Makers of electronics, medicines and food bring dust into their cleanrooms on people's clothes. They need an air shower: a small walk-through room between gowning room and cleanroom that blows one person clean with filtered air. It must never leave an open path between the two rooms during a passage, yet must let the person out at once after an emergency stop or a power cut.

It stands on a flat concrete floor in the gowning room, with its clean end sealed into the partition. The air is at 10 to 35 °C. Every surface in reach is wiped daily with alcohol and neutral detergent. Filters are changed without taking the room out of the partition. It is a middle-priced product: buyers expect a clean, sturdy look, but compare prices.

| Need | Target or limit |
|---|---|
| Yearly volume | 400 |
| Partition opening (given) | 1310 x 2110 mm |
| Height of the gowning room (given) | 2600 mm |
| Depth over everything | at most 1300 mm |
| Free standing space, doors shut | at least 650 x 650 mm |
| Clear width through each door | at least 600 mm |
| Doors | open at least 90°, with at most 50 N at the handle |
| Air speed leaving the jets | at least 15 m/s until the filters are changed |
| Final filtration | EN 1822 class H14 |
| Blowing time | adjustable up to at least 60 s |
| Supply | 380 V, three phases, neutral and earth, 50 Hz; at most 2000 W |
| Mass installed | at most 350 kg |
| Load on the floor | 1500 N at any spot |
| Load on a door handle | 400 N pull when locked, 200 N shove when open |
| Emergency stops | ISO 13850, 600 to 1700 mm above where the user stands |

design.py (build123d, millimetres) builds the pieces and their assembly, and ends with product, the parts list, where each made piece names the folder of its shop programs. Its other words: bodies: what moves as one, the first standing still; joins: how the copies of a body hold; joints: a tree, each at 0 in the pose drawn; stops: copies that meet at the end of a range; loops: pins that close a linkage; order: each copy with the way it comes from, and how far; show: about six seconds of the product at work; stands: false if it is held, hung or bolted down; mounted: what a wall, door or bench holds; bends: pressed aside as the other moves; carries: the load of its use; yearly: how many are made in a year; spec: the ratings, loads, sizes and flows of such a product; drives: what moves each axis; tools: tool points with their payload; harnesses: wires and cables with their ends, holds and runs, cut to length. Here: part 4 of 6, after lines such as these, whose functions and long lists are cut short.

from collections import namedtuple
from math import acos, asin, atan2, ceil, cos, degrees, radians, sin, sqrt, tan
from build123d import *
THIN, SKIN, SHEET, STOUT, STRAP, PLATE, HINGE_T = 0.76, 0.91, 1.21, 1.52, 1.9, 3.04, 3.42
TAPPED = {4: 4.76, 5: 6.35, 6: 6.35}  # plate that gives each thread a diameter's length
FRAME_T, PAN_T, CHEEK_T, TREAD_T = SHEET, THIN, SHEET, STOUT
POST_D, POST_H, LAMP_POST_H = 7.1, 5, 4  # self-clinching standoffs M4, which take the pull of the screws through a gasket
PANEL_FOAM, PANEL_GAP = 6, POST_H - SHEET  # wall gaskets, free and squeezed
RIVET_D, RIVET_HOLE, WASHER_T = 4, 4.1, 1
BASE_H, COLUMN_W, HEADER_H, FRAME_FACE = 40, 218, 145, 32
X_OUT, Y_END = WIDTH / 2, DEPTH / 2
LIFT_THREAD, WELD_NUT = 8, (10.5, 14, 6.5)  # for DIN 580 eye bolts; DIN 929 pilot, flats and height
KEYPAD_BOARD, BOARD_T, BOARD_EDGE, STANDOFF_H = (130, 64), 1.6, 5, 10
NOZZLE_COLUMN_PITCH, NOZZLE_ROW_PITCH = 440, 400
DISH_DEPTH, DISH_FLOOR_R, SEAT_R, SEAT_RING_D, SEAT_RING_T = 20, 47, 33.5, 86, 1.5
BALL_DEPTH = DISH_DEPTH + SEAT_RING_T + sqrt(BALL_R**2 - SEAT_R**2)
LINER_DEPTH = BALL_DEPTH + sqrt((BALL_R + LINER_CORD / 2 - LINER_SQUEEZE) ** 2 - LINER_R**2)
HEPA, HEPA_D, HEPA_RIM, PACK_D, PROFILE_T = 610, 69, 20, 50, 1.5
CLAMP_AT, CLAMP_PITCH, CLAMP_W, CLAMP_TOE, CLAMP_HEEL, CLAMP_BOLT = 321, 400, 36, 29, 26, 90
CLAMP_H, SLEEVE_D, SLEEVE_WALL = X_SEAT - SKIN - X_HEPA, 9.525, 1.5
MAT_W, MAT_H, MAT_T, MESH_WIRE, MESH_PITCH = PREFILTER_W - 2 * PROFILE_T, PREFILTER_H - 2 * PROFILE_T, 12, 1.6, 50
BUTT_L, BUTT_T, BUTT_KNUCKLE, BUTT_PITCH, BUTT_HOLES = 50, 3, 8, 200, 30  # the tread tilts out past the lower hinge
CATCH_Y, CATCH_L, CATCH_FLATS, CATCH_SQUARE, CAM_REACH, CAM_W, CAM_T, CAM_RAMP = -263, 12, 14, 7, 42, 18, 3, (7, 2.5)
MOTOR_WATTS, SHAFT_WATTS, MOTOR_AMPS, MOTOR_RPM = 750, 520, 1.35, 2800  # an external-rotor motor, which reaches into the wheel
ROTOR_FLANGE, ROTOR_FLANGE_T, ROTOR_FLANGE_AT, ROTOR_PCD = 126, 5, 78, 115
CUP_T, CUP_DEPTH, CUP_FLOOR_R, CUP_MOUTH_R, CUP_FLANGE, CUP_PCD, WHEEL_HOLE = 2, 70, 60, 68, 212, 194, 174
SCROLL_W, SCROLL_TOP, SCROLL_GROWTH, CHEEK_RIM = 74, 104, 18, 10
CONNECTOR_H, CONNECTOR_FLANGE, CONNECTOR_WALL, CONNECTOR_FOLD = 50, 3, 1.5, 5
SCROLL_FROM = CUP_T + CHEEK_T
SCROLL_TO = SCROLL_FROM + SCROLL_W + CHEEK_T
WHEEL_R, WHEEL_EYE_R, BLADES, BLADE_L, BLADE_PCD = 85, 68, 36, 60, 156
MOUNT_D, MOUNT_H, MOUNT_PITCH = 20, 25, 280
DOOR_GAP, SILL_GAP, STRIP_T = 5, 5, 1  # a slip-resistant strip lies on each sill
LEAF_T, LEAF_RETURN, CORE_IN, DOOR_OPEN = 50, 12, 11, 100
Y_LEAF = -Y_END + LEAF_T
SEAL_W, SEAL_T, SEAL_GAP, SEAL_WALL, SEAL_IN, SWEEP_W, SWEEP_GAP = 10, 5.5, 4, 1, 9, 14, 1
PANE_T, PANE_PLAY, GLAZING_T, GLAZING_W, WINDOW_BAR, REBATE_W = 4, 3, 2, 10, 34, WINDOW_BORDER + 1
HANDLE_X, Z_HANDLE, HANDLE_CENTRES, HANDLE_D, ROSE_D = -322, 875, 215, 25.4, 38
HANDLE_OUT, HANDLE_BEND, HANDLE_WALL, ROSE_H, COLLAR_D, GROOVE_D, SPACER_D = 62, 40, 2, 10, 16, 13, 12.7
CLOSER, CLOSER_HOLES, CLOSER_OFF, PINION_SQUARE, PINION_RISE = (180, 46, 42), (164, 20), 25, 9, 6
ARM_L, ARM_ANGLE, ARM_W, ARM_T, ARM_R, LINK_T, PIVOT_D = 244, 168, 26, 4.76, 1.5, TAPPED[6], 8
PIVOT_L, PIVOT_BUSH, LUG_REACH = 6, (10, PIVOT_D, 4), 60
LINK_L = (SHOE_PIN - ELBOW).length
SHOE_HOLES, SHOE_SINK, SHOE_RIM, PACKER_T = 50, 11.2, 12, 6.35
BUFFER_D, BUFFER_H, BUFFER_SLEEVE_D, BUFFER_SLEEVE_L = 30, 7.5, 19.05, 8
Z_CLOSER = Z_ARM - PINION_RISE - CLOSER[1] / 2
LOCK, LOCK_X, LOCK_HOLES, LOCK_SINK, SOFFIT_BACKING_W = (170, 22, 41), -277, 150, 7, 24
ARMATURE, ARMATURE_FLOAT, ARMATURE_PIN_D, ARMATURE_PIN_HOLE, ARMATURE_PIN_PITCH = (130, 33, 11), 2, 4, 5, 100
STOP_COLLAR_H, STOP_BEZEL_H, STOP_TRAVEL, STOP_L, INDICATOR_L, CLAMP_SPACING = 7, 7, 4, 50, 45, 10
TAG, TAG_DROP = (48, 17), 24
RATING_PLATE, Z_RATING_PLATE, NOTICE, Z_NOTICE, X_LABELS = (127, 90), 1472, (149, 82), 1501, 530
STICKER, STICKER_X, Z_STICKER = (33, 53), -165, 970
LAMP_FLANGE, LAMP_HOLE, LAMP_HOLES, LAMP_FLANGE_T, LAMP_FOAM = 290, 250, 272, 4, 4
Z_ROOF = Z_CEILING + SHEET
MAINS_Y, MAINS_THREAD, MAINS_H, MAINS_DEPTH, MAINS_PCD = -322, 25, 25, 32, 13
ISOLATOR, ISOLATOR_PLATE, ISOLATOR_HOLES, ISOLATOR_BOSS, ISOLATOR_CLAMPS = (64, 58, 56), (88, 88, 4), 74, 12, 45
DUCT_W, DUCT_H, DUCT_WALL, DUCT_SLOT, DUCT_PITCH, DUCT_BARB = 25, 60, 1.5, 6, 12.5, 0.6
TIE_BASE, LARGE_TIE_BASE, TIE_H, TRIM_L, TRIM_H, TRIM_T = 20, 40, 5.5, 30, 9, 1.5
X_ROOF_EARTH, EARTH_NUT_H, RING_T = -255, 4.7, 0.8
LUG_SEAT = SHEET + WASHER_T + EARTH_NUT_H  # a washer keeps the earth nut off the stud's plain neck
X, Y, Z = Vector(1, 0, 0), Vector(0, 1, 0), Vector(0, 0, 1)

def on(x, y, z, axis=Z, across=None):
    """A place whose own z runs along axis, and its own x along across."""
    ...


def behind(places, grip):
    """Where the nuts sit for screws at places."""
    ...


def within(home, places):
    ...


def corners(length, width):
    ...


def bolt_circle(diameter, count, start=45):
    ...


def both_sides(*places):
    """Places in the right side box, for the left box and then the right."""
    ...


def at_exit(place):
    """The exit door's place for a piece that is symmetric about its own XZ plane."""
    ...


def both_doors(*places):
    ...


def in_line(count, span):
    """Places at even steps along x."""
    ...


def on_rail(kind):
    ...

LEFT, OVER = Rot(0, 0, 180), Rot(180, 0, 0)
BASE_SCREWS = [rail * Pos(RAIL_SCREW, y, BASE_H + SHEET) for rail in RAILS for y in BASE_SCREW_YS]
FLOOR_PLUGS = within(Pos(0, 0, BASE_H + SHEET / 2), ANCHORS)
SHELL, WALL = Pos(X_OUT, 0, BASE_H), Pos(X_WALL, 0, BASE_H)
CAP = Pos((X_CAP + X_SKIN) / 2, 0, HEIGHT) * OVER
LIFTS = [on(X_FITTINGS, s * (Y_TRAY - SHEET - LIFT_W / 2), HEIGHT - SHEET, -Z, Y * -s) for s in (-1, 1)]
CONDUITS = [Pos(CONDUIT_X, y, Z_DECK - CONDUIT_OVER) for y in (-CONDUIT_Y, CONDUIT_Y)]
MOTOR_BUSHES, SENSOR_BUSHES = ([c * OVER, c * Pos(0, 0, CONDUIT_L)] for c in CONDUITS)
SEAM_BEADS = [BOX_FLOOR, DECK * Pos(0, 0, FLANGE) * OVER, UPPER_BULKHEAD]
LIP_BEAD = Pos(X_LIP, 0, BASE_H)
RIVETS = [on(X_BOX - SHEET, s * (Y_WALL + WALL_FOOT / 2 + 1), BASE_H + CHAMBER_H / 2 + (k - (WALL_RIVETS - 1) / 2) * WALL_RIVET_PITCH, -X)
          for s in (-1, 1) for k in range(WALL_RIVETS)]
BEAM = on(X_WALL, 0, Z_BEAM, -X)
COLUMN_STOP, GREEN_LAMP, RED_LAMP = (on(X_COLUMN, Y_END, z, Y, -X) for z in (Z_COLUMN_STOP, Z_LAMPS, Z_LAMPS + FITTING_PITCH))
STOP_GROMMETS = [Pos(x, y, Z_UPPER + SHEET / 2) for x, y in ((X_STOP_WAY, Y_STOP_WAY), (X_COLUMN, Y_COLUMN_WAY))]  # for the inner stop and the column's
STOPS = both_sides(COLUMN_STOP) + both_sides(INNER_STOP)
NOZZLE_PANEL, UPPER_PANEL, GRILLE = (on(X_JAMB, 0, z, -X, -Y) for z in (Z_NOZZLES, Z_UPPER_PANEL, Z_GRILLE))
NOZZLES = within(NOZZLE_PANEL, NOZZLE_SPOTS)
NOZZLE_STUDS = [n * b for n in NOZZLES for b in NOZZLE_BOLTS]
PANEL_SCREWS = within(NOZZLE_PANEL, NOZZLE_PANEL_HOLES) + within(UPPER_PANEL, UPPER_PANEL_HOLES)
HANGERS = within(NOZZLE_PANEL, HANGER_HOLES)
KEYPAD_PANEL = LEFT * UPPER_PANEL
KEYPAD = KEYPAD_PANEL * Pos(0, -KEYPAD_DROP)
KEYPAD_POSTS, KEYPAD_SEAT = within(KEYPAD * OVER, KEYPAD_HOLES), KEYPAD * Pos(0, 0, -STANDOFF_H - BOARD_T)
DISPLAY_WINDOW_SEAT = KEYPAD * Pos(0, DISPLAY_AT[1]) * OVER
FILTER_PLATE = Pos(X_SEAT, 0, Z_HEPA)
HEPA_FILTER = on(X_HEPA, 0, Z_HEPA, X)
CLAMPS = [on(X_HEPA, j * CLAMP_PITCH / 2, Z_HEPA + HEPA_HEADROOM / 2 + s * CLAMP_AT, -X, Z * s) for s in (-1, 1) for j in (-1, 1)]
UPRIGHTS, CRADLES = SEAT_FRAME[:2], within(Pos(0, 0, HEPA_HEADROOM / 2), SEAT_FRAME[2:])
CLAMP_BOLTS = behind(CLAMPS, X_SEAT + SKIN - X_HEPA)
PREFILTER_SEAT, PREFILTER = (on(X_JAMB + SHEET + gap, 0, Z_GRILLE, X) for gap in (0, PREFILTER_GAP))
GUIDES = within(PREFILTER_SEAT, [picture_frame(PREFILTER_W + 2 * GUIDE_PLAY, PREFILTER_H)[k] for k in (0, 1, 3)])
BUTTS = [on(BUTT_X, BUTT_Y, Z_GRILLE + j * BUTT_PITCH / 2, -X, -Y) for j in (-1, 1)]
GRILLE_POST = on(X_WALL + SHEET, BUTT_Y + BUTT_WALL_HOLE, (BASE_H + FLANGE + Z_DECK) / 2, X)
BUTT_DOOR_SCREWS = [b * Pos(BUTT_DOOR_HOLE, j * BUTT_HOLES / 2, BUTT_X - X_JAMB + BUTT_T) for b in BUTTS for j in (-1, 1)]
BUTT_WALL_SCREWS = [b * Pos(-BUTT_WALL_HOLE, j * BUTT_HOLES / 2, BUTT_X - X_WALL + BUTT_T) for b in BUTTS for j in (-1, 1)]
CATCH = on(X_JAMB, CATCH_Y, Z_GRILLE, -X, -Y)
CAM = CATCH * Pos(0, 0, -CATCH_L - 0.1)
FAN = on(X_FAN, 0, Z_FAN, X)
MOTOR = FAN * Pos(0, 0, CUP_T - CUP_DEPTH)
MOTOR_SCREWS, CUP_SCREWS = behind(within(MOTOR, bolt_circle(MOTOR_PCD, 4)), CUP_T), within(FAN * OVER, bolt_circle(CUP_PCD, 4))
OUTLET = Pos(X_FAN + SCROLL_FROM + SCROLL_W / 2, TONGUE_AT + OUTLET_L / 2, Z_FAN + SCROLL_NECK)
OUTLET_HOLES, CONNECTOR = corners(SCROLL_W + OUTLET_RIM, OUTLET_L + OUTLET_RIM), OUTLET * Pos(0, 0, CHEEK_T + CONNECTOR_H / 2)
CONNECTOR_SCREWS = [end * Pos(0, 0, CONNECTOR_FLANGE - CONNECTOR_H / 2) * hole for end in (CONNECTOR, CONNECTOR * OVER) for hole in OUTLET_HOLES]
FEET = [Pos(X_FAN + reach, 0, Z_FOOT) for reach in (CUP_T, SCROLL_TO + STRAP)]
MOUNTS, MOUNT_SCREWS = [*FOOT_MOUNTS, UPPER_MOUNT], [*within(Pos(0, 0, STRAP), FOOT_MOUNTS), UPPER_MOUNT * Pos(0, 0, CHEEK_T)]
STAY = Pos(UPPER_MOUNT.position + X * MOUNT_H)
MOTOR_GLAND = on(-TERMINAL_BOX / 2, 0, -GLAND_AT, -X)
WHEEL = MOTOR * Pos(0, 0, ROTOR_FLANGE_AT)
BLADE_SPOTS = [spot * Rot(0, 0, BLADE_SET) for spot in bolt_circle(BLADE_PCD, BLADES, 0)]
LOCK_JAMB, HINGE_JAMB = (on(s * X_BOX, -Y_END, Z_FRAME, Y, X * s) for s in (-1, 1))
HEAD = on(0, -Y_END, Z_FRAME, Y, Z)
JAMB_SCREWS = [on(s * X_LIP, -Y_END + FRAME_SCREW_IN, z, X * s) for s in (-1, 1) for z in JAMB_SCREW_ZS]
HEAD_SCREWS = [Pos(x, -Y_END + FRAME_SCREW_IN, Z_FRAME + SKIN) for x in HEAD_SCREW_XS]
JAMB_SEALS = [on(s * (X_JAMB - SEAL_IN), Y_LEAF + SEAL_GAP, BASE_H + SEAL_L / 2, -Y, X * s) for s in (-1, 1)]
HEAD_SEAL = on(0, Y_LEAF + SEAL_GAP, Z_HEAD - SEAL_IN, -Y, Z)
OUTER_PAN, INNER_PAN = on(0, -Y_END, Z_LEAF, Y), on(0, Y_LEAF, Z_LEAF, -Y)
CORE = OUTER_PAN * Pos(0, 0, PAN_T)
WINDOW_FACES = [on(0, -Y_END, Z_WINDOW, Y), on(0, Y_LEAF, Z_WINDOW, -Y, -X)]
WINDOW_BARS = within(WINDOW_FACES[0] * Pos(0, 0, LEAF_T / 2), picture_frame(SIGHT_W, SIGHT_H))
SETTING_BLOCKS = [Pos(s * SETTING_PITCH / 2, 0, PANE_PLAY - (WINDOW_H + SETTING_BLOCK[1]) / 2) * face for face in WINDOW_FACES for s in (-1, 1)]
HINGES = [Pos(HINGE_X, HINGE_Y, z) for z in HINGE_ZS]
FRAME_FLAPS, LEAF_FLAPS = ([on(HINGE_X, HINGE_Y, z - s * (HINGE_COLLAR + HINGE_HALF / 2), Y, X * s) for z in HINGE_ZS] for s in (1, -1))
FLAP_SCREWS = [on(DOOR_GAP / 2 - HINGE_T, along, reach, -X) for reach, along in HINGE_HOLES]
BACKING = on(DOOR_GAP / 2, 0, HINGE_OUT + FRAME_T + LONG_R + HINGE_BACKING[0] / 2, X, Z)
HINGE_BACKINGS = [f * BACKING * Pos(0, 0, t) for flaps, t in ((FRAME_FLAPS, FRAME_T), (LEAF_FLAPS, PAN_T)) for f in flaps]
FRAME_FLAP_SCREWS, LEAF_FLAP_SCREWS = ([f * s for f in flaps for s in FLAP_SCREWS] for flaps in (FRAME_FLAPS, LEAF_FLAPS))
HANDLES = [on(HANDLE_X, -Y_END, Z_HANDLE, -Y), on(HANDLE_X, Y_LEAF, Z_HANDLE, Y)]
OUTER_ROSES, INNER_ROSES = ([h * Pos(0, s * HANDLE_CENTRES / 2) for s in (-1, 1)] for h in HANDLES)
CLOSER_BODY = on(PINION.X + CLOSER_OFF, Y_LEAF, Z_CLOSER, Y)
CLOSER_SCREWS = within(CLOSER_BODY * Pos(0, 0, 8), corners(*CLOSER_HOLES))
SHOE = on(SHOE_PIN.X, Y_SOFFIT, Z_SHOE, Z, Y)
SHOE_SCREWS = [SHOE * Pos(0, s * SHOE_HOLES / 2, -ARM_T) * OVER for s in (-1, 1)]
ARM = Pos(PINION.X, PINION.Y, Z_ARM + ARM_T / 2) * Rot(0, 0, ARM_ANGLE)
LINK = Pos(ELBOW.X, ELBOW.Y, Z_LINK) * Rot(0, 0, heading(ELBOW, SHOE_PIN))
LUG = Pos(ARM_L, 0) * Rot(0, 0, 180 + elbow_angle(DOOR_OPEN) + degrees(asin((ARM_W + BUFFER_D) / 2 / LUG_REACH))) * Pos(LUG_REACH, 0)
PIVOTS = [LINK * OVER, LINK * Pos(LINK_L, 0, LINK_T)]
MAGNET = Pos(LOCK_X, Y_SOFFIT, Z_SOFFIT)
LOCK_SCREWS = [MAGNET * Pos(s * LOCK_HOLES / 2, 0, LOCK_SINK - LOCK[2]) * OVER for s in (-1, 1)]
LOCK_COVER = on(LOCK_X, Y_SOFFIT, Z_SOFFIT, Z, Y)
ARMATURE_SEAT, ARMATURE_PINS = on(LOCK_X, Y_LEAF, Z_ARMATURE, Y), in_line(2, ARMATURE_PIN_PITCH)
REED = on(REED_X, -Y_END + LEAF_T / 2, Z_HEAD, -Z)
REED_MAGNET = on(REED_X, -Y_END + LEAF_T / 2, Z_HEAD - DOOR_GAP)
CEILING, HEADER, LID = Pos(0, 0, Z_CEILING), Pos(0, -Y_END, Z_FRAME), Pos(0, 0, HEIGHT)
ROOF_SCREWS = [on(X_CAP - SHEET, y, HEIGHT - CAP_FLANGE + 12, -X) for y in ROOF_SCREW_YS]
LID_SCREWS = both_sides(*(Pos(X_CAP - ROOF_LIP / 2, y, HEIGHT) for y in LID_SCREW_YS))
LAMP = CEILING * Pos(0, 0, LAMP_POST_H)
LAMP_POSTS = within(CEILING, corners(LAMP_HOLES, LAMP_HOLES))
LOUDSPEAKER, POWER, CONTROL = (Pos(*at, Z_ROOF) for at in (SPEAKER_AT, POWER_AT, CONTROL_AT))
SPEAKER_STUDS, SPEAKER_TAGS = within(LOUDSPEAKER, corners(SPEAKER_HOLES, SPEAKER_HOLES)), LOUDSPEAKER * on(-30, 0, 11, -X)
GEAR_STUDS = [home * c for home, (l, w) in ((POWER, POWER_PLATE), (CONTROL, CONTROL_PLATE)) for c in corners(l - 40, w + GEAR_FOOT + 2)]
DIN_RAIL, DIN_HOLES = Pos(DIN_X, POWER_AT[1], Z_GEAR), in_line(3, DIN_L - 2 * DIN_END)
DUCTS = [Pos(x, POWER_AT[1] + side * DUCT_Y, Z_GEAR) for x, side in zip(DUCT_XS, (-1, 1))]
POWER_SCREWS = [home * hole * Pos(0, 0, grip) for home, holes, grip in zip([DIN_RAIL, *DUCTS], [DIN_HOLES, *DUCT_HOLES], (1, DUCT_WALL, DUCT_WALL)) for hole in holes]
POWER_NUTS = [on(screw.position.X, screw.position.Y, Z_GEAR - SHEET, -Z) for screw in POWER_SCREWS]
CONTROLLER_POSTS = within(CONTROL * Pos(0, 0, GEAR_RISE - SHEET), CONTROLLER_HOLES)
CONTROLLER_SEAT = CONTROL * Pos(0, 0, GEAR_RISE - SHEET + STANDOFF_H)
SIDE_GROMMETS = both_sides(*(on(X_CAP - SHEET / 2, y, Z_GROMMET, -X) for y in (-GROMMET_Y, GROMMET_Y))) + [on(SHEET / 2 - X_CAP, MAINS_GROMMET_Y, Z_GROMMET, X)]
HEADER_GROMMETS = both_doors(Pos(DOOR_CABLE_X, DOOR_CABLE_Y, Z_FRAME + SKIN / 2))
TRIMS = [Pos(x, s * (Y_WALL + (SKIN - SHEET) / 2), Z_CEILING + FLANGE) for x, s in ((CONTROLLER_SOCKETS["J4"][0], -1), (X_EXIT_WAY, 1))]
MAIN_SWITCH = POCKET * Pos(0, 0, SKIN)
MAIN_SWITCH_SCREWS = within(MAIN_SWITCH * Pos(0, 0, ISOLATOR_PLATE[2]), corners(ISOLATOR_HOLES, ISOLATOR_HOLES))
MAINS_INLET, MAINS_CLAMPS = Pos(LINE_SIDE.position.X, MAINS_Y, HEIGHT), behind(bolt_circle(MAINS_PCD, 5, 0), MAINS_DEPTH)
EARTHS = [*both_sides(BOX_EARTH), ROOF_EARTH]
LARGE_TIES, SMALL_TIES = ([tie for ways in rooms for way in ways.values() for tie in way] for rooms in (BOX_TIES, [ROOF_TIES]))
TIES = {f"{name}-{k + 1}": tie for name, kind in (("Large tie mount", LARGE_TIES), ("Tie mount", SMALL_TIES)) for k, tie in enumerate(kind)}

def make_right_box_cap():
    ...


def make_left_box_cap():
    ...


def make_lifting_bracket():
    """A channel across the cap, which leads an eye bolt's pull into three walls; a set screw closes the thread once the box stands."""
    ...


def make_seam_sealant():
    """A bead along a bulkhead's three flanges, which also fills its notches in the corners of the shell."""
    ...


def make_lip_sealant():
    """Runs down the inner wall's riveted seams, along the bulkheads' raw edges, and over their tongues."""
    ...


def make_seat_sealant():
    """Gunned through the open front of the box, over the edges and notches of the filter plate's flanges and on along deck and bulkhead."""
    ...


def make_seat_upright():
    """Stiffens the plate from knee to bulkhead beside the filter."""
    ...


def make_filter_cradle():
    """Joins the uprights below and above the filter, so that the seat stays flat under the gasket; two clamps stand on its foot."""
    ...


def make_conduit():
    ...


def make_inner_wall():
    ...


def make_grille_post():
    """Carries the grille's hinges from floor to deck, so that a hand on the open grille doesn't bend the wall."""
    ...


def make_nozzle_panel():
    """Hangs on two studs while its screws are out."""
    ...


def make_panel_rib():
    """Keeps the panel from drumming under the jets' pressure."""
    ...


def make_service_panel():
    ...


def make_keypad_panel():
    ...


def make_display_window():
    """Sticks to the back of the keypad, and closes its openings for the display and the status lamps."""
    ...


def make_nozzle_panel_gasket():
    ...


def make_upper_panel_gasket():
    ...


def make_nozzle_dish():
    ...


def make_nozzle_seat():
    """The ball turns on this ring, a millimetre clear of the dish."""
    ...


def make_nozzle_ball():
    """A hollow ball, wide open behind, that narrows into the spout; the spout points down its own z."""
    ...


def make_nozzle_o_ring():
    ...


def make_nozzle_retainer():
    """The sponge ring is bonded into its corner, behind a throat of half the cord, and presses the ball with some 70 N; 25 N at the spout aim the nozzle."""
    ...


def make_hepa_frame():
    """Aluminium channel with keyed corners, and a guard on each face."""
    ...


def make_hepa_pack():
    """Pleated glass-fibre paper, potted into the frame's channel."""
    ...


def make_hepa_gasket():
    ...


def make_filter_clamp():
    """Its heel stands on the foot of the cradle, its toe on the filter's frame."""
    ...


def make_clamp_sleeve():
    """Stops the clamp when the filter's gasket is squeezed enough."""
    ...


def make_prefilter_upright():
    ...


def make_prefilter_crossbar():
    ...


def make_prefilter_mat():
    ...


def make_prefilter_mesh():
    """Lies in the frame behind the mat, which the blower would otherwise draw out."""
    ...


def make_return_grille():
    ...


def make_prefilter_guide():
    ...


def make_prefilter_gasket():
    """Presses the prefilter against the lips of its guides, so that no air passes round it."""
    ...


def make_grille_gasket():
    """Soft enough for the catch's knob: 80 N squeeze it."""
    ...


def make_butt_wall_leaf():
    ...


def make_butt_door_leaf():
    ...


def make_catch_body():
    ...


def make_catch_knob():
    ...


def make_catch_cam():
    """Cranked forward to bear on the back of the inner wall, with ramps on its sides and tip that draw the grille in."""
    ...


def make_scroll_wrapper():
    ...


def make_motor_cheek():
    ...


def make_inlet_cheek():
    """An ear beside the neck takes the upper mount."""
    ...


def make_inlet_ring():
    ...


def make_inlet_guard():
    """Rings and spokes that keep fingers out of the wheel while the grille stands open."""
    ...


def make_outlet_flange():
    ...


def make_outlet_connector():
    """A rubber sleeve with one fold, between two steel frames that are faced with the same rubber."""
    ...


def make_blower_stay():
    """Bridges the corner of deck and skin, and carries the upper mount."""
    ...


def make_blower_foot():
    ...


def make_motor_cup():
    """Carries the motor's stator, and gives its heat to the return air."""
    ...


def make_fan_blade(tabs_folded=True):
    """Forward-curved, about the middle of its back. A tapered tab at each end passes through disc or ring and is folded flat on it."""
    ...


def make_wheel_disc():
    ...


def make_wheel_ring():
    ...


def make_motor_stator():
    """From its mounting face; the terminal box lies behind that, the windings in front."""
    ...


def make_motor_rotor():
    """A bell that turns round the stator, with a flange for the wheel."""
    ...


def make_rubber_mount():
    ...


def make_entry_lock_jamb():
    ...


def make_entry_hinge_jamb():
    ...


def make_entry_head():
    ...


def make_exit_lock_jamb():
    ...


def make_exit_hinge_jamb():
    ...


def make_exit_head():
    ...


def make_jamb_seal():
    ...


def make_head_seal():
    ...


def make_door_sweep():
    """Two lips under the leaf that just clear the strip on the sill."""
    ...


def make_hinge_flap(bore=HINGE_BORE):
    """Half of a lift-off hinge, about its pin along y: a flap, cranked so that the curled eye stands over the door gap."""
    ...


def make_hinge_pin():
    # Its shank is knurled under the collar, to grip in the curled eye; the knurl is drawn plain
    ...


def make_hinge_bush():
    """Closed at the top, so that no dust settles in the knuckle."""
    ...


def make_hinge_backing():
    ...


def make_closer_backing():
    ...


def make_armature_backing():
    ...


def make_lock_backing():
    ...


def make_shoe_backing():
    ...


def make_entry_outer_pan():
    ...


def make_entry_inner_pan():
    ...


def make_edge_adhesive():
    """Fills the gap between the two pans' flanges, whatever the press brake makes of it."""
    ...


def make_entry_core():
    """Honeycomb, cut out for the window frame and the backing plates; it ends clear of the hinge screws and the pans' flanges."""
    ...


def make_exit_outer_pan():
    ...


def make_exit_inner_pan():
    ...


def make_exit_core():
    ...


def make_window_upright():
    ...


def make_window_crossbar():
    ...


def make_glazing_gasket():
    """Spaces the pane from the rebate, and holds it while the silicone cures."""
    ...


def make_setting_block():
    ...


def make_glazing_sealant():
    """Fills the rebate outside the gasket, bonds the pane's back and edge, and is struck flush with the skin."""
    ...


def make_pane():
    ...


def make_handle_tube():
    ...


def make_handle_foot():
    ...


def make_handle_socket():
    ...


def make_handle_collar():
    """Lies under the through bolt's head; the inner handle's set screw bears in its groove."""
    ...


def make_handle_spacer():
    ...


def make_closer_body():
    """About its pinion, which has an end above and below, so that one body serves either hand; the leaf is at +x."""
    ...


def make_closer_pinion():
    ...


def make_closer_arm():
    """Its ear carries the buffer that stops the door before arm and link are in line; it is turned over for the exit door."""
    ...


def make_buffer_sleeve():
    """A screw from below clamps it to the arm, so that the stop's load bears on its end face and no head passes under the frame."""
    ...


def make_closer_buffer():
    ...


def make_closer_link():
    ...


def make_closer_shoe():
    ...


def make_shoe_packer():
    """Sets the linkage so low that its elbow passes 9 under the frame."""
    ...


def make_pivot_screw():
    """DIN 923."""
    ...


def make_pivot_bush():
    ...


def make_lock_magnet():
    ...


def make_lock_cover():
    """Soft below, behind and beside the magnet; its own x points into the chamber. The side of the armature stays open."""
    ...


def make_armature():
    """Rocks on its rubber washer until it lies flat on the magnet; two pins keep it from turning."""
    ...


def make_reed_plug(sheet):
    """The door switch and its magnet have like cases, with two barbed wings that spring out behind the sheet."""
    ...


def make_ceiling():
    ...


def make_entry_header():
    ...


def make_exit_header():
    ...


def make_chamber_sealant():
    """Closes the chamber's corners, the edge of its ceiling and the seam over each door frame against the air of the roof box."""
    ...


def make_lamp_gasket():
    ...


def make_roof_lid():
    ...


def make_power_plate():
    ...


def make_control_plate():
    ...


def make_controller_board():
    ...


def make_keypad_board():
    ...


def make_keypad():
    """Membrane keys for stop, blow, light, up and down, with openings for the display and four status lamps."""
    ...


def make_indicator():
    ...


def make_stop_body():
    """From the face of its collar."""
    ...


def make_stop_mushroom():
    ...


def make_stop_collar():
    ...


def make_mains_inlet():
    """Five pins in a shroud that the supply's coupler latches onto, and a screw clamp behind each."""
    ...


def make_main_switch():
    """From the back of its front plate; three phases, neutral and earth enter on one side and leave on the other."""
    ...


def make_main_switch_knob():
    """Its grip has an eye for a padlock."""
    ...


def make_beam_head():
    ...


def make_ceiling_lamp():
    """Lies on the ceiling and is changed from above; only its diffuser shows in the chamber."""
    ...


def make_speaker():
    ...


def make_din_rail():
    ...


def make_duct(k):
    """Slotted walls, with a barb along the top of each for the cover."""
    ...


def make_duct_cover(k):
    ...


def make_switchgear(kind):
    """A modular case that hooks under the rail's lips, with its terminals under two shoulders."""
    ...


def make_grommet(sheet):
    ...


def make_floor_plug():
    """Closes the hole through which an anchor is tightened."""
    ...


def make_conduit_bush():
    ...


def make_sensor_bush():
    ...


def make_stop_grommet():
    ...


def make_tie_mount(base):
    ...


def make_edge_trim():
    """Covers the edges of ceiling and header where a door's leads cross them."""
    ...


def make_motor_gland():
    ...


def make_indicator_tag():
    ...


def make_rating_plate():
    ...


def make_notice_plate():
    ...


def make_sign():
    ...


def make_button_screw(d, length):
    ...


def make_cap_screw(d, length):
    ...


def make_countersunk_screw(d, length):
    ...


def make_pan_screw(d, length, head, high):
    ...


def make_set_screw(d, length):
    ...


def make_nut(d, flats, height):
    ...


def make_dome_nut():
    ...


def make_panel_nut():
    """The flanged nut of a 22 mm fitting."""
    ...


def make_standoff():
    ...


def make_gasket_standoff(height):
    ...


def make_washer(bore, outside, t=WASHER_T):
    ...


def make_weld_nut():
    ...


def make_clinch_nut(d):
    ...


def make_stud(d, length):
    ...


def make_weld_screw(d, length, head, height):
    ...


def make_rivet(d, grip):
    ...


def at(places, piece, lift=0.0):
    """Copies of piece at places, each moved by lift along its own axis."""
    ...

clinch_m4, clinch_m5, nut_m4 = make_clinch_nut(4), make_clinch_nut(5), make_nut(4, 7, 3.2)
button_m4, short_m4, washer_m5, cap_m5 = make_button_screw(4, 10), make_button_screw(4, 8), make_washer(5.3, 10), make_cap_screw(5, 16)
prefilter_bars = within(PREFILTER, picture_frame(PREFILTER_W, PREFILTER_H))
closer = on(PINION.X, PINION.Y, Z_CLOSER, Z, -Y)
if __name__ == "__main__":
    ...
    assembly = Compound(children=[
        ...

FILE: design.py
        *at(both_sides(*SEAM_BEADS), make_seam_sealant()),  # Seam sealant
        *at(both_sides(FILTER_PLATE), make_seat_sealant()),  # Seat sealant
        LEFT * CAP * make_left_box_cap(),  # Left box cap-1
        CAP * make_right_box_cap(),  # Right box cap-1
        *at(both_sides(*LIFTS), make_lifting_bracket()),  # Lifting bracket
        *at(both_sides(*LIFTS), make_weld_nut(), STRAP),  # Lifting nut
        *at(both_sides(*behind(LIFTS, SHEET)), make_set_screw(LIFT_THREAD, 10)),  # Blanking screw
        *at(both_sides(*UPRIGHTS), make_seat_upright()),  # Seat upright
        *at(both_sides(*CRADLES), make_filter_cradle()),  # Filter cradle
        *at(both_sides(*CONDUITS), make_conduit()),  # Conduit
        *at(both_sides(*MOTOR_BUSHES), make_conduit_bush()),  # Conduit bush
        *at(both_sides(*SENSOR_BUSHES), make_sensor_bush()),  # Sensor bush
        *at(both_sides(*STOP_GROMMETS), make_stop_grommet()),  # Stop grommet
        *at(both_sides(LIP_BEAD), make_lip_sealant()),  # Lip sealant
        *at(both_sides(WALL), make_inner_wall()),  # Inner wall
        *at(both_sides(*RIVETS), make_rivet(RIVET_D, SHEET + SKIN)),  # Wall rivet
        *at(both_sides(*PANEL_SCREWS), make_gasket_standoff(POST_H), -SHEET - POST_H),  # Panel standoff
        *at(both_sides(*HANGERS), make_stud(6, 14), -2 * SHEET - PANEL_GAP),  # Hanger stud
        *at(both_sides(GRILLE_POST), make_grille_post()),  # Grille post
        *at(both_sides(*behind(BUTT_WALL_SCREWS, BUTT_T + 2 * SHEET)), clinch_m4),  # Wall nut
        *at(both_sides(*BASE_SCREWS), make_button_screw(5, 10)),  # Base screw
        *at(both_sides(*behind(BASE_SCREWS, SHEET + STOUT)), clinch_m5),  # Base nut
        *at(both_sides(*FLOOR_PLUGS), make_floor_plug()),  # Floor plug

        *at(both_sides(NOZZLE_PANEL), make_nozzle_panel()),  # Nozzle panel
        *at(both_sides(*(NOZZLE_PANEL * Pos(0, j * NOZZLE_ROW_PITCH / 2) * OVER for j in (-1, 1))), make_panel_rib(), SHEET),  # Panel rib
        *at(both_sides(NOZZLE_PANEL), make_nozzle_panel_gasket(), -SHEET - PANEL_FOAM),  # Nozzle panel gasket
        *at(both_sides(*NOZZLES), make_nozzle_dish()),  # Nozzle dish
        *at(both_sides(*behind(NOZZLES, DISH_DEPTH)), make_nozzle_seat()),  # Nozzle seat
        *at(both_sides(*behind(NOZZLES, BALL_DEPTH)), make_nozzle_ball()),  # Nozzle ball
        *at(both_sides(*NOZZLES), make_nozzle_o_ring(), -LINER_DEPTH),  # Nozzle O-ring
        *at(both_sides(*NOZZLES), make_nozzle_retainer()),  # Nozzle retainer
        *at(both_sides(*behind(NOZZLE_STUDS, -SHEET)), make_stud(4, 10)),  # Nozzle stud
        *at(both_sides(*behind(NOZZLE_STUDS, SHEET + THIN)), nut_m4),  # Nozzle nut
        KEYPAD_PANEL * make_keypad_panel(),  # Keypad panel-1
        UPPER_PANEL * make_service_panel(),  # Service panel-1
        *at(both_sides(UPPER_PANEL), make_upper_panel_gasket(), -SHEET - PANEL_FOAM),  # Upper panel gasket
        *at(both_sides(*PANEL_SCREWS), short_m4),  # Panel screw
        *at(both_sides(*HANGERS), make_washer(6.4, 12, 1.6)),  # Hanger washer
        *at(both_sides(*HANGERS), make_dome_nut(), 1.6),  # Hanger nut

        *at(both_sides(HEPA_FILTER), make_hepa_frame(), HEPA_D / 2),  # HEPA frame
        *at(both_sides(HEPA_FILTER), make_hepa_pack(), HEPA_D / 2),  # HEPA filter pack
        *at(both_sides(HEPA_FILTER), make_hepa_gasket(), HEPA_D),  # HEPA gasket
        *at(both_sides(*CLAMPS), make_filter_clamp()),  # Filter clamp
        *at(both_sides(*CLAMPS), make_clamp_sleeve(), -CLAMP_H),  # Clamp sleeve
        *at(both_sides(*CLAMP_BOLTS), make_weld_screw(6, CLAMP_BOLT, 14, 2.2)),  # Clamp bolt
        *at(both_sides(*CLAMPS), make_nut(6, 10, 5.2), PLATE),  # Clamp nut

        *at(both_sides(GRILLE), make_return_grille()),  # Return grille
        *at(both_sides(*GUIDES), make_prefilter_guide()),  # Prefilter guide
        *at(both_sides(GRILLE), make_grille_gasket(), -SHEET - PANEL_FOAM),  # Grille gasket
        *at(both_sides(PREFILTER_SEAT), make_prefilter_gasket()),  # Prefilter gasket
        *at(both_sides(*prefilter_bars[:2]), make_prefilter_upright()),  # Prefilter upright
        *at(both_sides(*prefilter_bars[2:]), make_prefilter_crossbar()),  # Prefilter crossbar
        *at(both_sides(PREFILTER), make_prefilter_mat(), PROFILE_T),  # Prefilter mat
        *at(both_sides(PREFILTER), make_prefilter_mesh(), PROFILE_T + MAT_T),  # Prefilter mesh
        *at(both_sides(*BUTTS), make_butt_wall_leaf()),  # Grille hinge wall leaf
        *at(both_sides(*BUTTS), make_butt_door_leaf()),  # Grille hinge door leaf
        *at(both_sides(*BUTT_WALL_SCREWS), button_m4),  # Grille hinge wall screw
        *at(both_sides(*BUTT_DOOR_SCREWS), short_m4),  # Grille hinge door screw
        *at(both_sides(*behind(BUTT_DOOR_SCREWS, BUTT_T + SHEET)), clinch_m4),  # Grille nut
        *at(both_sides(CATCH), make_catch_body()),  # Catch body
        *at(both_sides(CATCH), make_catch_knob()),  # Catch knob
        *at(both_sides(CATCH * OVER), make_nut(16, 24, 8), SHEET),  # Catch nut
        *at(both_sides(CAM), make_catch_cam()),  # Catch cam
        *at(both_sides(CAM * OVER), make_washer(4.3, 12), CAM_T),  # Cam washer
        *at(both_sides(CAM * OVER), button_m4, CAM_T + WASHER_T),  # Cam screw

        *at(both_sides(FAN), make_motor_cheek(), CUP_T),  # Motor cheek
        *at(both_sides(FAN), make_scroll_wrapper(), SCROLL_FROM),  # Scroll wrapper
        *at(both_sides(FAN), make_inlet_cheek(), SCROLL_FROM + SCROLL_W),  # Inlet cheek
        *at(both_sides(FAN), make_inlet_ring(), SCROLL_TO),  # Inlet ring
        *at(both_sides(FAN), make_inlet_guard(), SCROLL_TO + SKIN),  # Inlet guard
        *at(both_sides(OUTLET), make_outlet_flange()),  # Outlet flange
        *at(both_sides(CONNECTOR), make_outlet_connector()),  # Outlet connector
        *at(both_sides(*CONNECTOR_SCREWS), short_m4),  # Connector screw
        *at(both_sides(*behind(CONNECTOR_SCREWS, CONNECTOR_FLANGE + SHEET)), clinch_m4),  # Connector nut
        *at(both_sides(STAY), make_blower_stay()),  # Blower stay
        *at(both_sides(*FEET), make_blower_foot()),  # Blower foot
        *at(both_sides(*MOUNTS), make_rubber_mount()),  # Blower mount
        *at(both_sides(*MOUNT_SCREWS), make_cap_screw(6, 8)),  # Mount screw
        *at(both_sides(*behind(MOUNTS, MOUNT_H + SHEET)), make_clinch_nut(6)),  # Mount nut
        *at(both_sides(FAN), make_motor_cup()),  # Motor cup
        *at(both_sides(*CUP_SCREWS), make_cap_screw(5, 8)),  # Cup screw
        *at(both_sides(*behind(CUP_SCREWS, SCROLL_FROM)), clinch_m5),  # Cheek nut
        *at(both_sides(MOTOR), make_motor_stator()),  # Motor stator
        *at(both_sides(MOTOR), make_motor_rotor()),  # Motor rotor
        *at(both_sides(MOTOR * MOTOR_GLAND), make_motor_gland()),  # Motor gland
        *at(both_sides(*MOTOR_SCREWS), make_button_screw(6, 12)),  # Motor screw
        *at(both_sides(WHEEL), make_wheel_disc()),  # Wheel disc
        *at(both_sides(*within(WHEEL, BLADE_SPOTS)), make_fan_blade(), SHEET),  # Fan blade
        *at(both_sides(WHEEL), make_wheel_ring(), SHEET + BLADE_L),  # Wheel ring
        *at(both_sides(*within(WHEEL, bolt_circle(ROTOR_PCD, 4))), make_button_screw(4, 6), SHEET),  # Wheel screw

        LOCK_JAMB * make_entry_lock_jamb(),  # Entry lock jamb-1
        HINGE_JAMB * make_entry_hinge_jamb(),  # Entry hinge jamb-1
        HEAD * make_entry_head(),  # Entry head-1
        at_exit(LOCK_JAMB) * make_exit_lock_jamb(),  # Exit lock jamb-1
        at_exit(HINGE_JAMB) * make_exit_hinge_jamb(),  # Exit hinge jamb-1
        at_exit(HEAD) * make_exit_head(),  # Exit head-1
        *at(both_doors(*JAMB_SCREWS), washer_m5),  # Jamb washer
        *at(both_doors(*JAMB_SCREWS), cap_m5, WASHER_T),  # Jamb screw
        *at(both_doors(*behind(JAMB_SCREWS, SKIN + FRAME_T)), clinch_m5),  # Jamb nut
        *at(both_doors(*HEAD_SCREWS), washer_m5),  # Head washer
        *at(both_doors(*HEAD_SCREWS), cap_m5, WASHER_T),  # Head screw
        *at(both_doors(*behind(HEAD_SCREWS, SKIN + FRAME_T)), clinch_m5),  # Head nut
        *at(both_doors(*JAMB_SEALS), make_jamb_seal()),  # Jamb seal
        *at(both_doors(HEAD_SEAL), make_head_seal()),  # Head seal
        *at(both_doors(on(0, Y_LEAF - SWEEP_W, BASE_H + SILL_GAP, -Z)), make_door_sweep()),  # Door sweep
        *at(both_doors(*FRAME_FLAPS, *LEAF_FLAPS), make_hinge_flap()),  # Hinge flap
        *at(both_doors(*HINGES), make_hinge_pin()),  # Hinge pin
        *at(both_doors(*HINGES), make_hinge_bush()),  # Hinge bush
        *at(both_doors(*HINGE_BACKINGS), make_hinge_backing()),  # Hinge backing
        *at(both_doors(*FRAME_FLAP_SCREWS, *LEAF_FLAP_SCREWS), make_countersunk_screw(4, 10)),  # Hinge screw

        OUTER_PAN * make_entry_outer_pan(),  # Entry outer pan-1
        INNER_PAN * make_entry_inner_pan(),  # Entry inner pan-1
        CORE * make_entry_core(),  # Entry core-1
        at_exit(OUTER_PAN) * make_exit_outer_pan(),  # Exit outer pan-1
        at_exit(INNER_PAN) * make_exit_inner_pan(),  # Exit inner pan-1
        at_exit(CORE) * make_exit_core(),  # Exit core-1
        *at(both_doors(INNER_PAN), make_edge_adhesive()),  # Edge adhesive
        *at(both_doors(*WINDOW_BARS[:2]), make_window_upright()),  # Window upright
        *at(both_doors(*WINDOW_BARS[2:]), make_window_crossbar()),  # Window crossbar
        *at(both_doors(*WINDOW_FACES), make_glazing_gasket(), PANE_T),  # Glazing gasket
        *at(both_doors(*SETTING_BLOCKS), make_setting_block(), PANE_T + GLAZING_T),  # Setting block
        *at([*WINDOW_FACES, *within(LEFT, WINDOW_FACES)], make_glazing_sealant()),  # Glazing sealant
        *at(both_doors(*WINDOW_FACES), make_pane()),  # Pane
        *at(both_doors(*HANDLES), make_handle_tube()),  # Handle tube
        *at(both_doors(*OUTER_ROSES), make_handle_foot()),  # Handle foot
        *at(both_doors(*INNER_ROSES), make_handle_socket()),  # Handle socket
        *at(both_doors(*INNER_ROSES), make_handle_collar()),  # Handle collar
        *at(both_doors(*INNER_ROSES), make_handle_spacer(), PAN_T - LEAF_T),  # Handle spacer
        *at(both_doors(*INNER_ROSES), make_cap_screw(6, 70), ROSE_H),  # Handle bolt
        *at(both_doors(*(r * on(GROOVE_D / 2, 0, ROSE_H / 2, X) for r in INNER_ROSES)), make_set_screw(5, 12), 12),  # Handle set screw

        *at([closer, at_exit(closer) * OVER], make_closer_body()),  # Closer body
        *at(both_doors(ARM), make_closer_pinion(), Z_CLOSER - ARM.position.Z),  # Closer pinion
        *at([ARM, at_exit(ARM) * OVER], make_closer_arm()),  # Closer arm
        *at(both_doors(ARM), make_washer(5.3, 15), ARM_T / 2),  # Pinion washer
        *at(both_doors(ARM), make_button_screw(5, 12), ARM_T / 2 + WASHER_T),  # Pinion screw
        *at(both_doors(ARM * LUG), make_buffer_sleeve(), ARM_T / 2),  # Buffer sleeve
        *at(both_doors(ARM * LUG), make_closer_buffer(), ARM_T / 2),  # Closer buffer
        *at(both_doors(ARM * LUG * OVER), make_button_screw(6, 12), ARM_T / 2),  # Buffer screw
        *at(both_doors(LINK), make_closer_link()),  # Closer link
        *at(both_doors(*PIVOTS), make_pivot_screw()),  # Pivot screw
        *at(both_doors(*PIVOTS), make_pivot_bush(), PIVOT_L - ARM_T / 2 - PIVOT_BUSH[2] / 2),  # Pivot bush
        *at(both_doors(SHOE), make_closer_shoe()),  # Closer shoe
        *at(both_doors(CLOSER_BODY), make_closer_backing(), -PAN_T - TAPPED[5]),  # Closer backing
        *at(both_doors(*CLOSER_SCREWS), cap_m5),  # Closer screw
        *at(both_doors(*SHOE_SCREWS), make_countersunk_screw(5, 20)),  # Shoe screw
        *at(both_doors(SHOE), make_shoe_packer()),  # Shoe packer
        *at(both_doors(SHOE), make_shoe_backing(), PACKER_T + FRAME_T),  # Shoe backing
        *at(both_doors(MAGNET), make_lock_magnet()),  # Lock magnet
        *at(both_doors(*LOCK_SCREWS), make_cap_screw(4, 40)),  # Lock screw
        *at(both_doors(LOCK_COVER), make_lock_cover()),  # Lock cover
        *at(both_doors(MAGNET), make_lock_backing(), FRAME_T),  # Lock backing
        *at(both_doors(ARMATURE_SEAT), make_armature(), ARMATURE_FLOAT),  # Armature
        *at(both_doors(ARMATURE_SEAT), make_washer(6.2, 18, ARMATURE_FLOAT + 0.4)),  # Armature washer
        *at(both_doors(ARMATURE_SEAT), make_countersunk_screw(6, 20), ARMATURE_FLOAT + ARMATURE[2]),  # Armature screw
        *at(both_doors(ARMATURE_SEAT), make_armature_backing(), -PAN_T - TAPPED[6]),  # Armature backing
        *at(both_doors(REED), make_reed_plug(FRAME_T)),  # Door switch
        *at(both_doors(REED_MAGNET), make_reed_plug(PAN_T)),  # Door switch magnet

        CEILING * make_ceiling(),  # Ceiling-1
        HEADER * make_entry_header(),  # Entry header-1
        LEFT * HEADER * make_exit_header(),  # Exit header-1
        LID * make_roof_lid(),  # Roof lid-1
        CEILING * make_chamber_sealant(),  # Chamber sealant-1
        *at(both_sides(*ROOF_SCREWS), washer_m5),  # Roof washer
        *at(both_sides(*ROOF_SCREWS), cap_m5, WASHER_T),  # Roof screw
        *at(both_sides(*behind(ROOF_SCREWS, 2 * SHEET)), clinch_m5),  # Roof nut
        *at(LID_SCREWS, button_m4),  # Lid screw
        *at(behind(LID_SCREWS, SKIN + SHEET), clinch_m4),  # Lid nut
        LAMP * make_ceiling_lamp(),  # Ceiling lamp-1
        Pos(0, 0, Z_ROOF) * make_lamp_gasket(),  # Lamp gasket-1
        *at(LAMP_POSTS, make_gasket_standoff(LAMP_POST_H)),  # Lamp standoff
        *at(LAMP_POSTS, short_m4, LAMP_POST_H + LAMP_FLANGE_T),  # Lamp screw
        LOUDSPEAKER * make_speaker(),  # Speaker-1
        *at(SPEAKER_STUDS, make_stud(3, 10), -SHEET),  # Speaker stud
        *at(SPEAKER_STUDS, make_nut(3, 5.5, 2.4), 2),  # Speaker nut
        POWER * make_power_plate(),  # Power plate-1
        CONTROL * make_control_plate(),  # Control plate-1
        *at(GEAR_STUDS, make_stud(4, 10), -SHEET),  # Plate stud
        *at(GEAR_STUDS, nut_m4, SHEET),  # Plate nut
        DIN_RAIL * make_din_rail(),  # DIN rail-1
        DUCTS[0] * make_duct(0),  # Front duct-1
        DUCTS[1] * make_duct(1),  # Rear duct-1
        DUCTS[0] * Pos(0, 0, DUCT_H) * make_duct_cover(0),  # Front duct cover-1
        DUCTS[1] * Pos(0, 0, DUCT_H) * make_duct_cover(1),  # Rear duct cover-1
        *at(POWER_SCREWS, button_m4),  # Power plate screw
        *at(POWER_NUTS, clinch_m4),  # Power plate nut
        *at(on_rail("End stop"), make_switchgear("End stop")),  # End stop
        *at(on_rail("Supply terminals"), make_switchgear("Supply terminals")),  # Supply terminals
        *at(on_rail("Main breaker"), make_switchgear("Main breaker")),  # Main breaker
        *at(on_rail("Earth terminals"), make_switchgear("Earth terminals")),  # Earth terminals
        *at(on_rail("Neutral terminals"), make_switchgear("Neutral terminals")),  # Neutral terminals
        *at(on_rail("Branch breaker"), make_switchgear("Branch breaker")),  # Branch breaker
        *at(on_rail("Lamp relay"), make_switchgear("Lamp relay")),  # Lamp relay
        *at(on_rail("DC supply"), make_switchgear("DC supply")),  # DC supply
        *at(on_rail("Contactor"), make_switchgear("Contactor")),  # Contactor
        *at(on_rail("Blower terminals"), make_switchgear("Blower terminals")),  # Blower terminals
        *at(on_rail("Overload relay"), make_switchgear("Overload relay")),  # Overload relay
        *at(on_rail("Motor earth terminals"), make_switchgear("Motor earth terminals")),  # Motor earth terminals
        *at(on_rail("Lamp terminals"), make_switchgear("Lamp terminals")),  # Lamp terminals
        *at(on_rail("Fuse holder"), make_switchgear("Fuse holder")),  # Fuse holder
        *at(on_rail("Control terminals"), make_switchgear("Control terminals")),  # Control terminals
        CONTROLLER_SEAT * make_controller_board(),  # Controller board-1
        KEYPAD_SEAT * make_keypad_board(),  # Keypad board-1
        *at(CONTROLLER_POSTS + KEYPAD_POSTS, make_standoff()),  # Standoff
        *at(CONTROLLER_POSTS + KEYPAD_POSTS, make_pan_screw(3, 6, 5.6, 2.4), STANDOFF_H + BOARD_T),  # Board screw
        KEYPAD * make_keypad(),  # Keypad-1
        DISPLAY_WINDOW_SEAT * make_display_window(),  # Display window-1
        *at(EARTHS, make_stud(5, 16)),  # Earth stud
        *at(EARTHS, washer_m5, SHEET),  # Earth washer
        *at(EARTHS, make_nut(5, 8, EARTH_NUT_H), SHEET + WASHER_T),  # Earth nut
        *at(EARTHS, make_nut(5, 8, EARTH_NUT_H), LUG_SEAT + RING_T),  # Lug nut
        *at([tie.seat for tie in SMALL_TIES], make_tie_mount(TIE_BASE)),  # Tie mount
        *at(TRIMS, make_edge_trim()),  # Edge trim
        *at(SIDE_GROMMETS, make_grommet(SHEET)),  # Side grommet
        *at(HEADER_GROMMETS, make_grommet(SKIN)),  # Header grommet
        MAINS_INLET * make_mains_inlet(),  # Mains inlet-1
        MAINS_INLET * OVER * Pos(0, 0, SHEET) * make_nut(MAINS_THREAD, 32, 6),  # Inlet nut-1
        MAIN_SWITCH * make_main_switch(),  # Main switch-1
        MAIN_SWITCH * Pos(0, 0, ISOLATOR_BOSS) * make_main_switch_knob(),  # Main switch knob-1
        *at(MAIN_SWITCH_SCREWS, button_m4),  # Main switch screw
        *at(behind(MAIN_SWITCH_SCREWS, ISOLATOR_PLATE[2] + SKIN), nut_m4),  # Main switch nut

        *at(both_sides(RED_LAMP), make_indicator()),  # Red indicator
        *at(both_sides(GREEN_LAMP), make_indicator()),  # Green indicator
        *at(both_sides(*behind([RED_LAMP, GREEN_LAMP], SKIN)), make_panel_nut()),  # Indicator nut
        *at(STOPS, make_stop_collar()),  # Stop collar
        *at(STOPS, make_stop_body(), STOP_COLLAR_H),  # Stop switch
        *at(STOPS, make_stop_mushroom(), STOP_COLLAR_H),  # Stop mushroom
        *at(behind(STOPS[:2], SKIN) + behind(STOPS[2:], SHEET), make_panel_nut()),  # Stop nut
        LEFT * BEAM * make_beam_head(),  # Beam receiver-1
        BEAM * make_beam_head(),  # Beam emitter-1
        *at(both_sides(BEAM * OVER), make_nut(18, 24, 4), SHEET),  # Beam nut
        *at(both_sides(*(lamp * Pos(0, -TAG_DROP) for lamp in (RED_LAMP, GREEN_LAMP))), make_indicator_tag()),  # Indicator tag
        on(-X_LABELS, -Y_END, Z_RATING_PLATE, -Y) * make_rating_plate(),  # Rating plate-1
        on(X_LABELS, -Y_END, Z_NOTICE, -Y) * make_notice_plate(),  # Notice plate-1
        on(STICKER_X, -Y_END, Z_STICKER, -Y) * make_sign(),  # Pull sign-1
        on(STICKER_X + STICKER[0] + 1, -Y_END, Z_STICKER, -Y) * make_sign(),  # Warning sign-1
    ])


# ---------------------------------------------------------------- the product
def made(material, finish, names, **more):
    return {name: {"folder": name.lower().replace(" ", "_"), "material": material, "finish": finish, **more} for name in names.split(", ")}


def standard(name, names, finish="stainless steel"):
    return {each: {"bought": name, "finish": finish} for each in names.split(", ")}


def unit(name, material, finish, grams, *threads):
    return {"bought": name, "material": material, "finish": finish, "grams": grams, **({"threads": list(threads)} if threads else {})}


def thread(d, pitch, start, end, place=Pos(), male=False):
    return {"male": male, "d": d, "pitch": pitch, "from": (place * Pos(0, 0, start)).position, "to": (place * Pos(0, 0, end)).position}


def lot(name, each, k=0):
    """The copies that belong to set k, when every set has each of them."""
    return [f"{name}-{k * each + n + 1}" for n in range(each)]


def put(copies, way=None, travel=30, **more):
    return {"put": [copies] if isinstance(copies, str) else copies, **({"from": way, "travel": travel} if way else {}), **more}


def join(how, copies, others):
    copies, others = ([c] if isinstance(c, str) else c for c in (copies, others))
    joins.extend([a, b, how] for a in copies for b in others)


def group(name, steps, way=None, travel=30, **more):
    """A sub-assembly that is built aside and then fitted."""
    return [{"group": name, "steps": steps}, put("@" + name, way, travel, **more)]


def stick_mounts(host, *way, facing=None, **more):
    """The step that sticks its tie mounts on one piece, or those that face one way."""
    mounts = [mount for mount, tie in TIES.items() if tie.host == host and (facing is None or Plane(tie.seat).z_dir == facing)]
    join("glue", mounts, host)
    return put(mounts, *way, **more)


def joint(name, kind, carrier, place, axis, **more):
    joints.append({"name": name, "type": kind, "on": carrier, "moves": name, "at": place.position, "axis": axis, **more})


STAINLESS, GALVANISED, BRUSHED, POLISHED = "stainless steel 304", "galvanised steel DX51D", "brushed stainless steel", "polished stainless steel"
COATED = "#e6c440 plastic"  # yellow polyester powder, with bores and threads masked
FAN_MOTOR = f"external-rotor fan motor 3x380 V {MOTOR_WATTS} W input, {MOTOR_RPM} rpm, with sealed ball bearings and terminal box"
HEPA_PANEL = "HEPA filter panel EN 1822 H14, 610 x 610 x 69, potted and scan tested, with face guards and gasket"
DOOR_CLOSER = "overhead door closer EN 1154 size 2, with spring, rack, pinion, oil damper and backcheck"
STOP_BUTTON = "emergency stop button 22 mm, latching, 1 NC 24 V 3 A"
LOAD_SWITCH = "rotary isolator, 4 pole 400 V 25 A with earth terminal, flush mounting, padlockable"
SEALANT = "cleanroom polyurethane sealant from the cartridge"
GRILLE_HINGE, GRILLE_CATCH = "stainless offset butt hinge 50 x 70", "quarter-turn latch M16 with wing knob and detents"

pieces = {
    **made(STAINLESS, BRUSHED, "Sill, Sill joist, Base rail, Joist, Tread, Left side shell, Right side shell, Side pocket, Shell rib, Box floor, Deck, Upper bulkhead, "
           "Left box cap, Right box cap, Lifting bracket, Filter plate, Seat upright, Filter cradle, Conduit, Inner wall, Grille post, Nozzle panel, Panel rib, "
           "Keypad panel, Service panel, Nozzle retainer, Filter clamp, Return grille, Prefilter guide, Clamp sleeve, Entry lock jamb, Entry hinge jamb, Entry head, "
           "Exit lock jamb, Exit hinge jamb, Exit head, Entry outer pan, Entry inner pan, Exit outer pan, Exit inner pan, Handle collar, Handle spacer, "
           "Closer shoe, Shoe packer, Blower stay, Ceiling, Entry header, Exit header, Roof lid"),
    **made(STAINLESS, POLISHED, "Nozzle dish, Nozzle ball, Hinge flap, Hinge pin, Handle tube"),
    **made(STAINLESS, POLISHED, "Handle foot", threads=[thread(6, 1, 0, ROSE_H + 8)]),
    **made(STAINLESS, POLISHED, "Handle socket", threads=[thread(5, 0.8, ROSE_D / 2, COLLAR_D / 2, on(0, 0, ROSE_H / 2, X))]),
    **made(STAINLESS, BRUSHED, "Hinge backing", threads=[thread(4, 0.7, -HINGE_T, -HINGE_T - TAPPED[4], p) for p in within(BACKING.inverse(), FLAP_SCREWS)]),
    **made(STAINLESS, BRUSHED, "Closer backing", threads=[thread(5, 0.8, TAPPED[5], 0, p) for p in corners(*CLOSER_HOLES)]),
    **made(STAINLESS, BRUSHED, "Armature backing", threads=[thread(6, 1, TAPPED[6], 0)]),
    **made(STAINLESS, BRUSHED, "Lock backing", threads=[thread(4, 0.7, TAPPED[4], 0, p) for p in in_line(2, LOCK_HOLES)]),
    **made(STAINLESS, BRUSHED, "Shoe backing", threads=[thread(5, 0.8, TAPPED[5], 0, Pos(0, s * SHOE_HOLES / 2)) for s in (-1, 1)]),
    **made(STAINLESS, COATED, "Closer arm"),
    **made(STAINLESS, COATED, "Closer link", threads=[thread(6, 1, 0, LINK_T, Pos(x, 0)) for x in (0, LINK_L)]),
    **made(STAINLESS, BRUSHED, "Buffer sleeve", threads=[thread(6, 1, 0, BUFFER_SLEEVE_L)]),
    **made(GALVANISED, "zinc steel", "Motor cheek, Inlet cheek, Scroll wrapper, Inlet ring, Inlet guard, Outlet flange, Blower foot, Wheel disc, Wheel ring, "
           "Power plate, Control plate"),
    **made(GALVANISED, "zinc steel", "Fan blade", set=True),
    **made("aluminium 5052-H32", "aluminium", "Motor cup"),
    **made("aluminium 6063-T6", "aluminium", "Prefilter upright, Prefilter crossbar"),
    **made("aluminium 6063-T6", "black anodised aluminium", "Window upright, Window crossbar"),
    # Gaskets, lips and O-rings are drawn free, and so reach into what squeezes them
    **made("foam", "grey foam", "Nozzle panel gasket, Upper panel gasket, Grille gasket, Prefilter gasket, Lamp gasket"),
    **made("rubber EPDM", "black rubber", "Jamb seal, Head seal, Glazing gasket, Door sweep"),
    **made("acetal (POM)", "light grey plastic", "Hinge bush, Nozzle seat"),
    **made("PET", "clear", "Display window"),
    **made("FR4", "green", "Controller board, Keypad board"),

    **standard("CLINCH M4", "Wall nut, Grille nut, Connector nut, Lid nut, Power plate nut"),
    **standard("CLINCH M5", "Base nut, Cheek nut, Jamb nut, Head nut, Roof nut"),
    **standard("CLINCH M6", "Mount nut"),
    **standard("STUD M3x10", "Speaker stud"),
    **standard("STUD M4x10", "Nozzle stud, Plate stud"),
    **standard("STUD M5x16", "Earth stud"),
    **standard("STUD M6x14", "Hanger stud"),
    **standard("STANDOFF M3x10", "Standoff"),
    **standard(f"STANDOFF M4x{POST_H}", "Panel standoff"),
    **standard(f"STANDOFF M4x{LAMP_POST_H}", "Lamp standoff"),
    **standard("ISO4032 M3", "Speaker nut"),
    **standard("ISO4032 M4", "Nozzle nut, Plate nut, Main switch nut"),
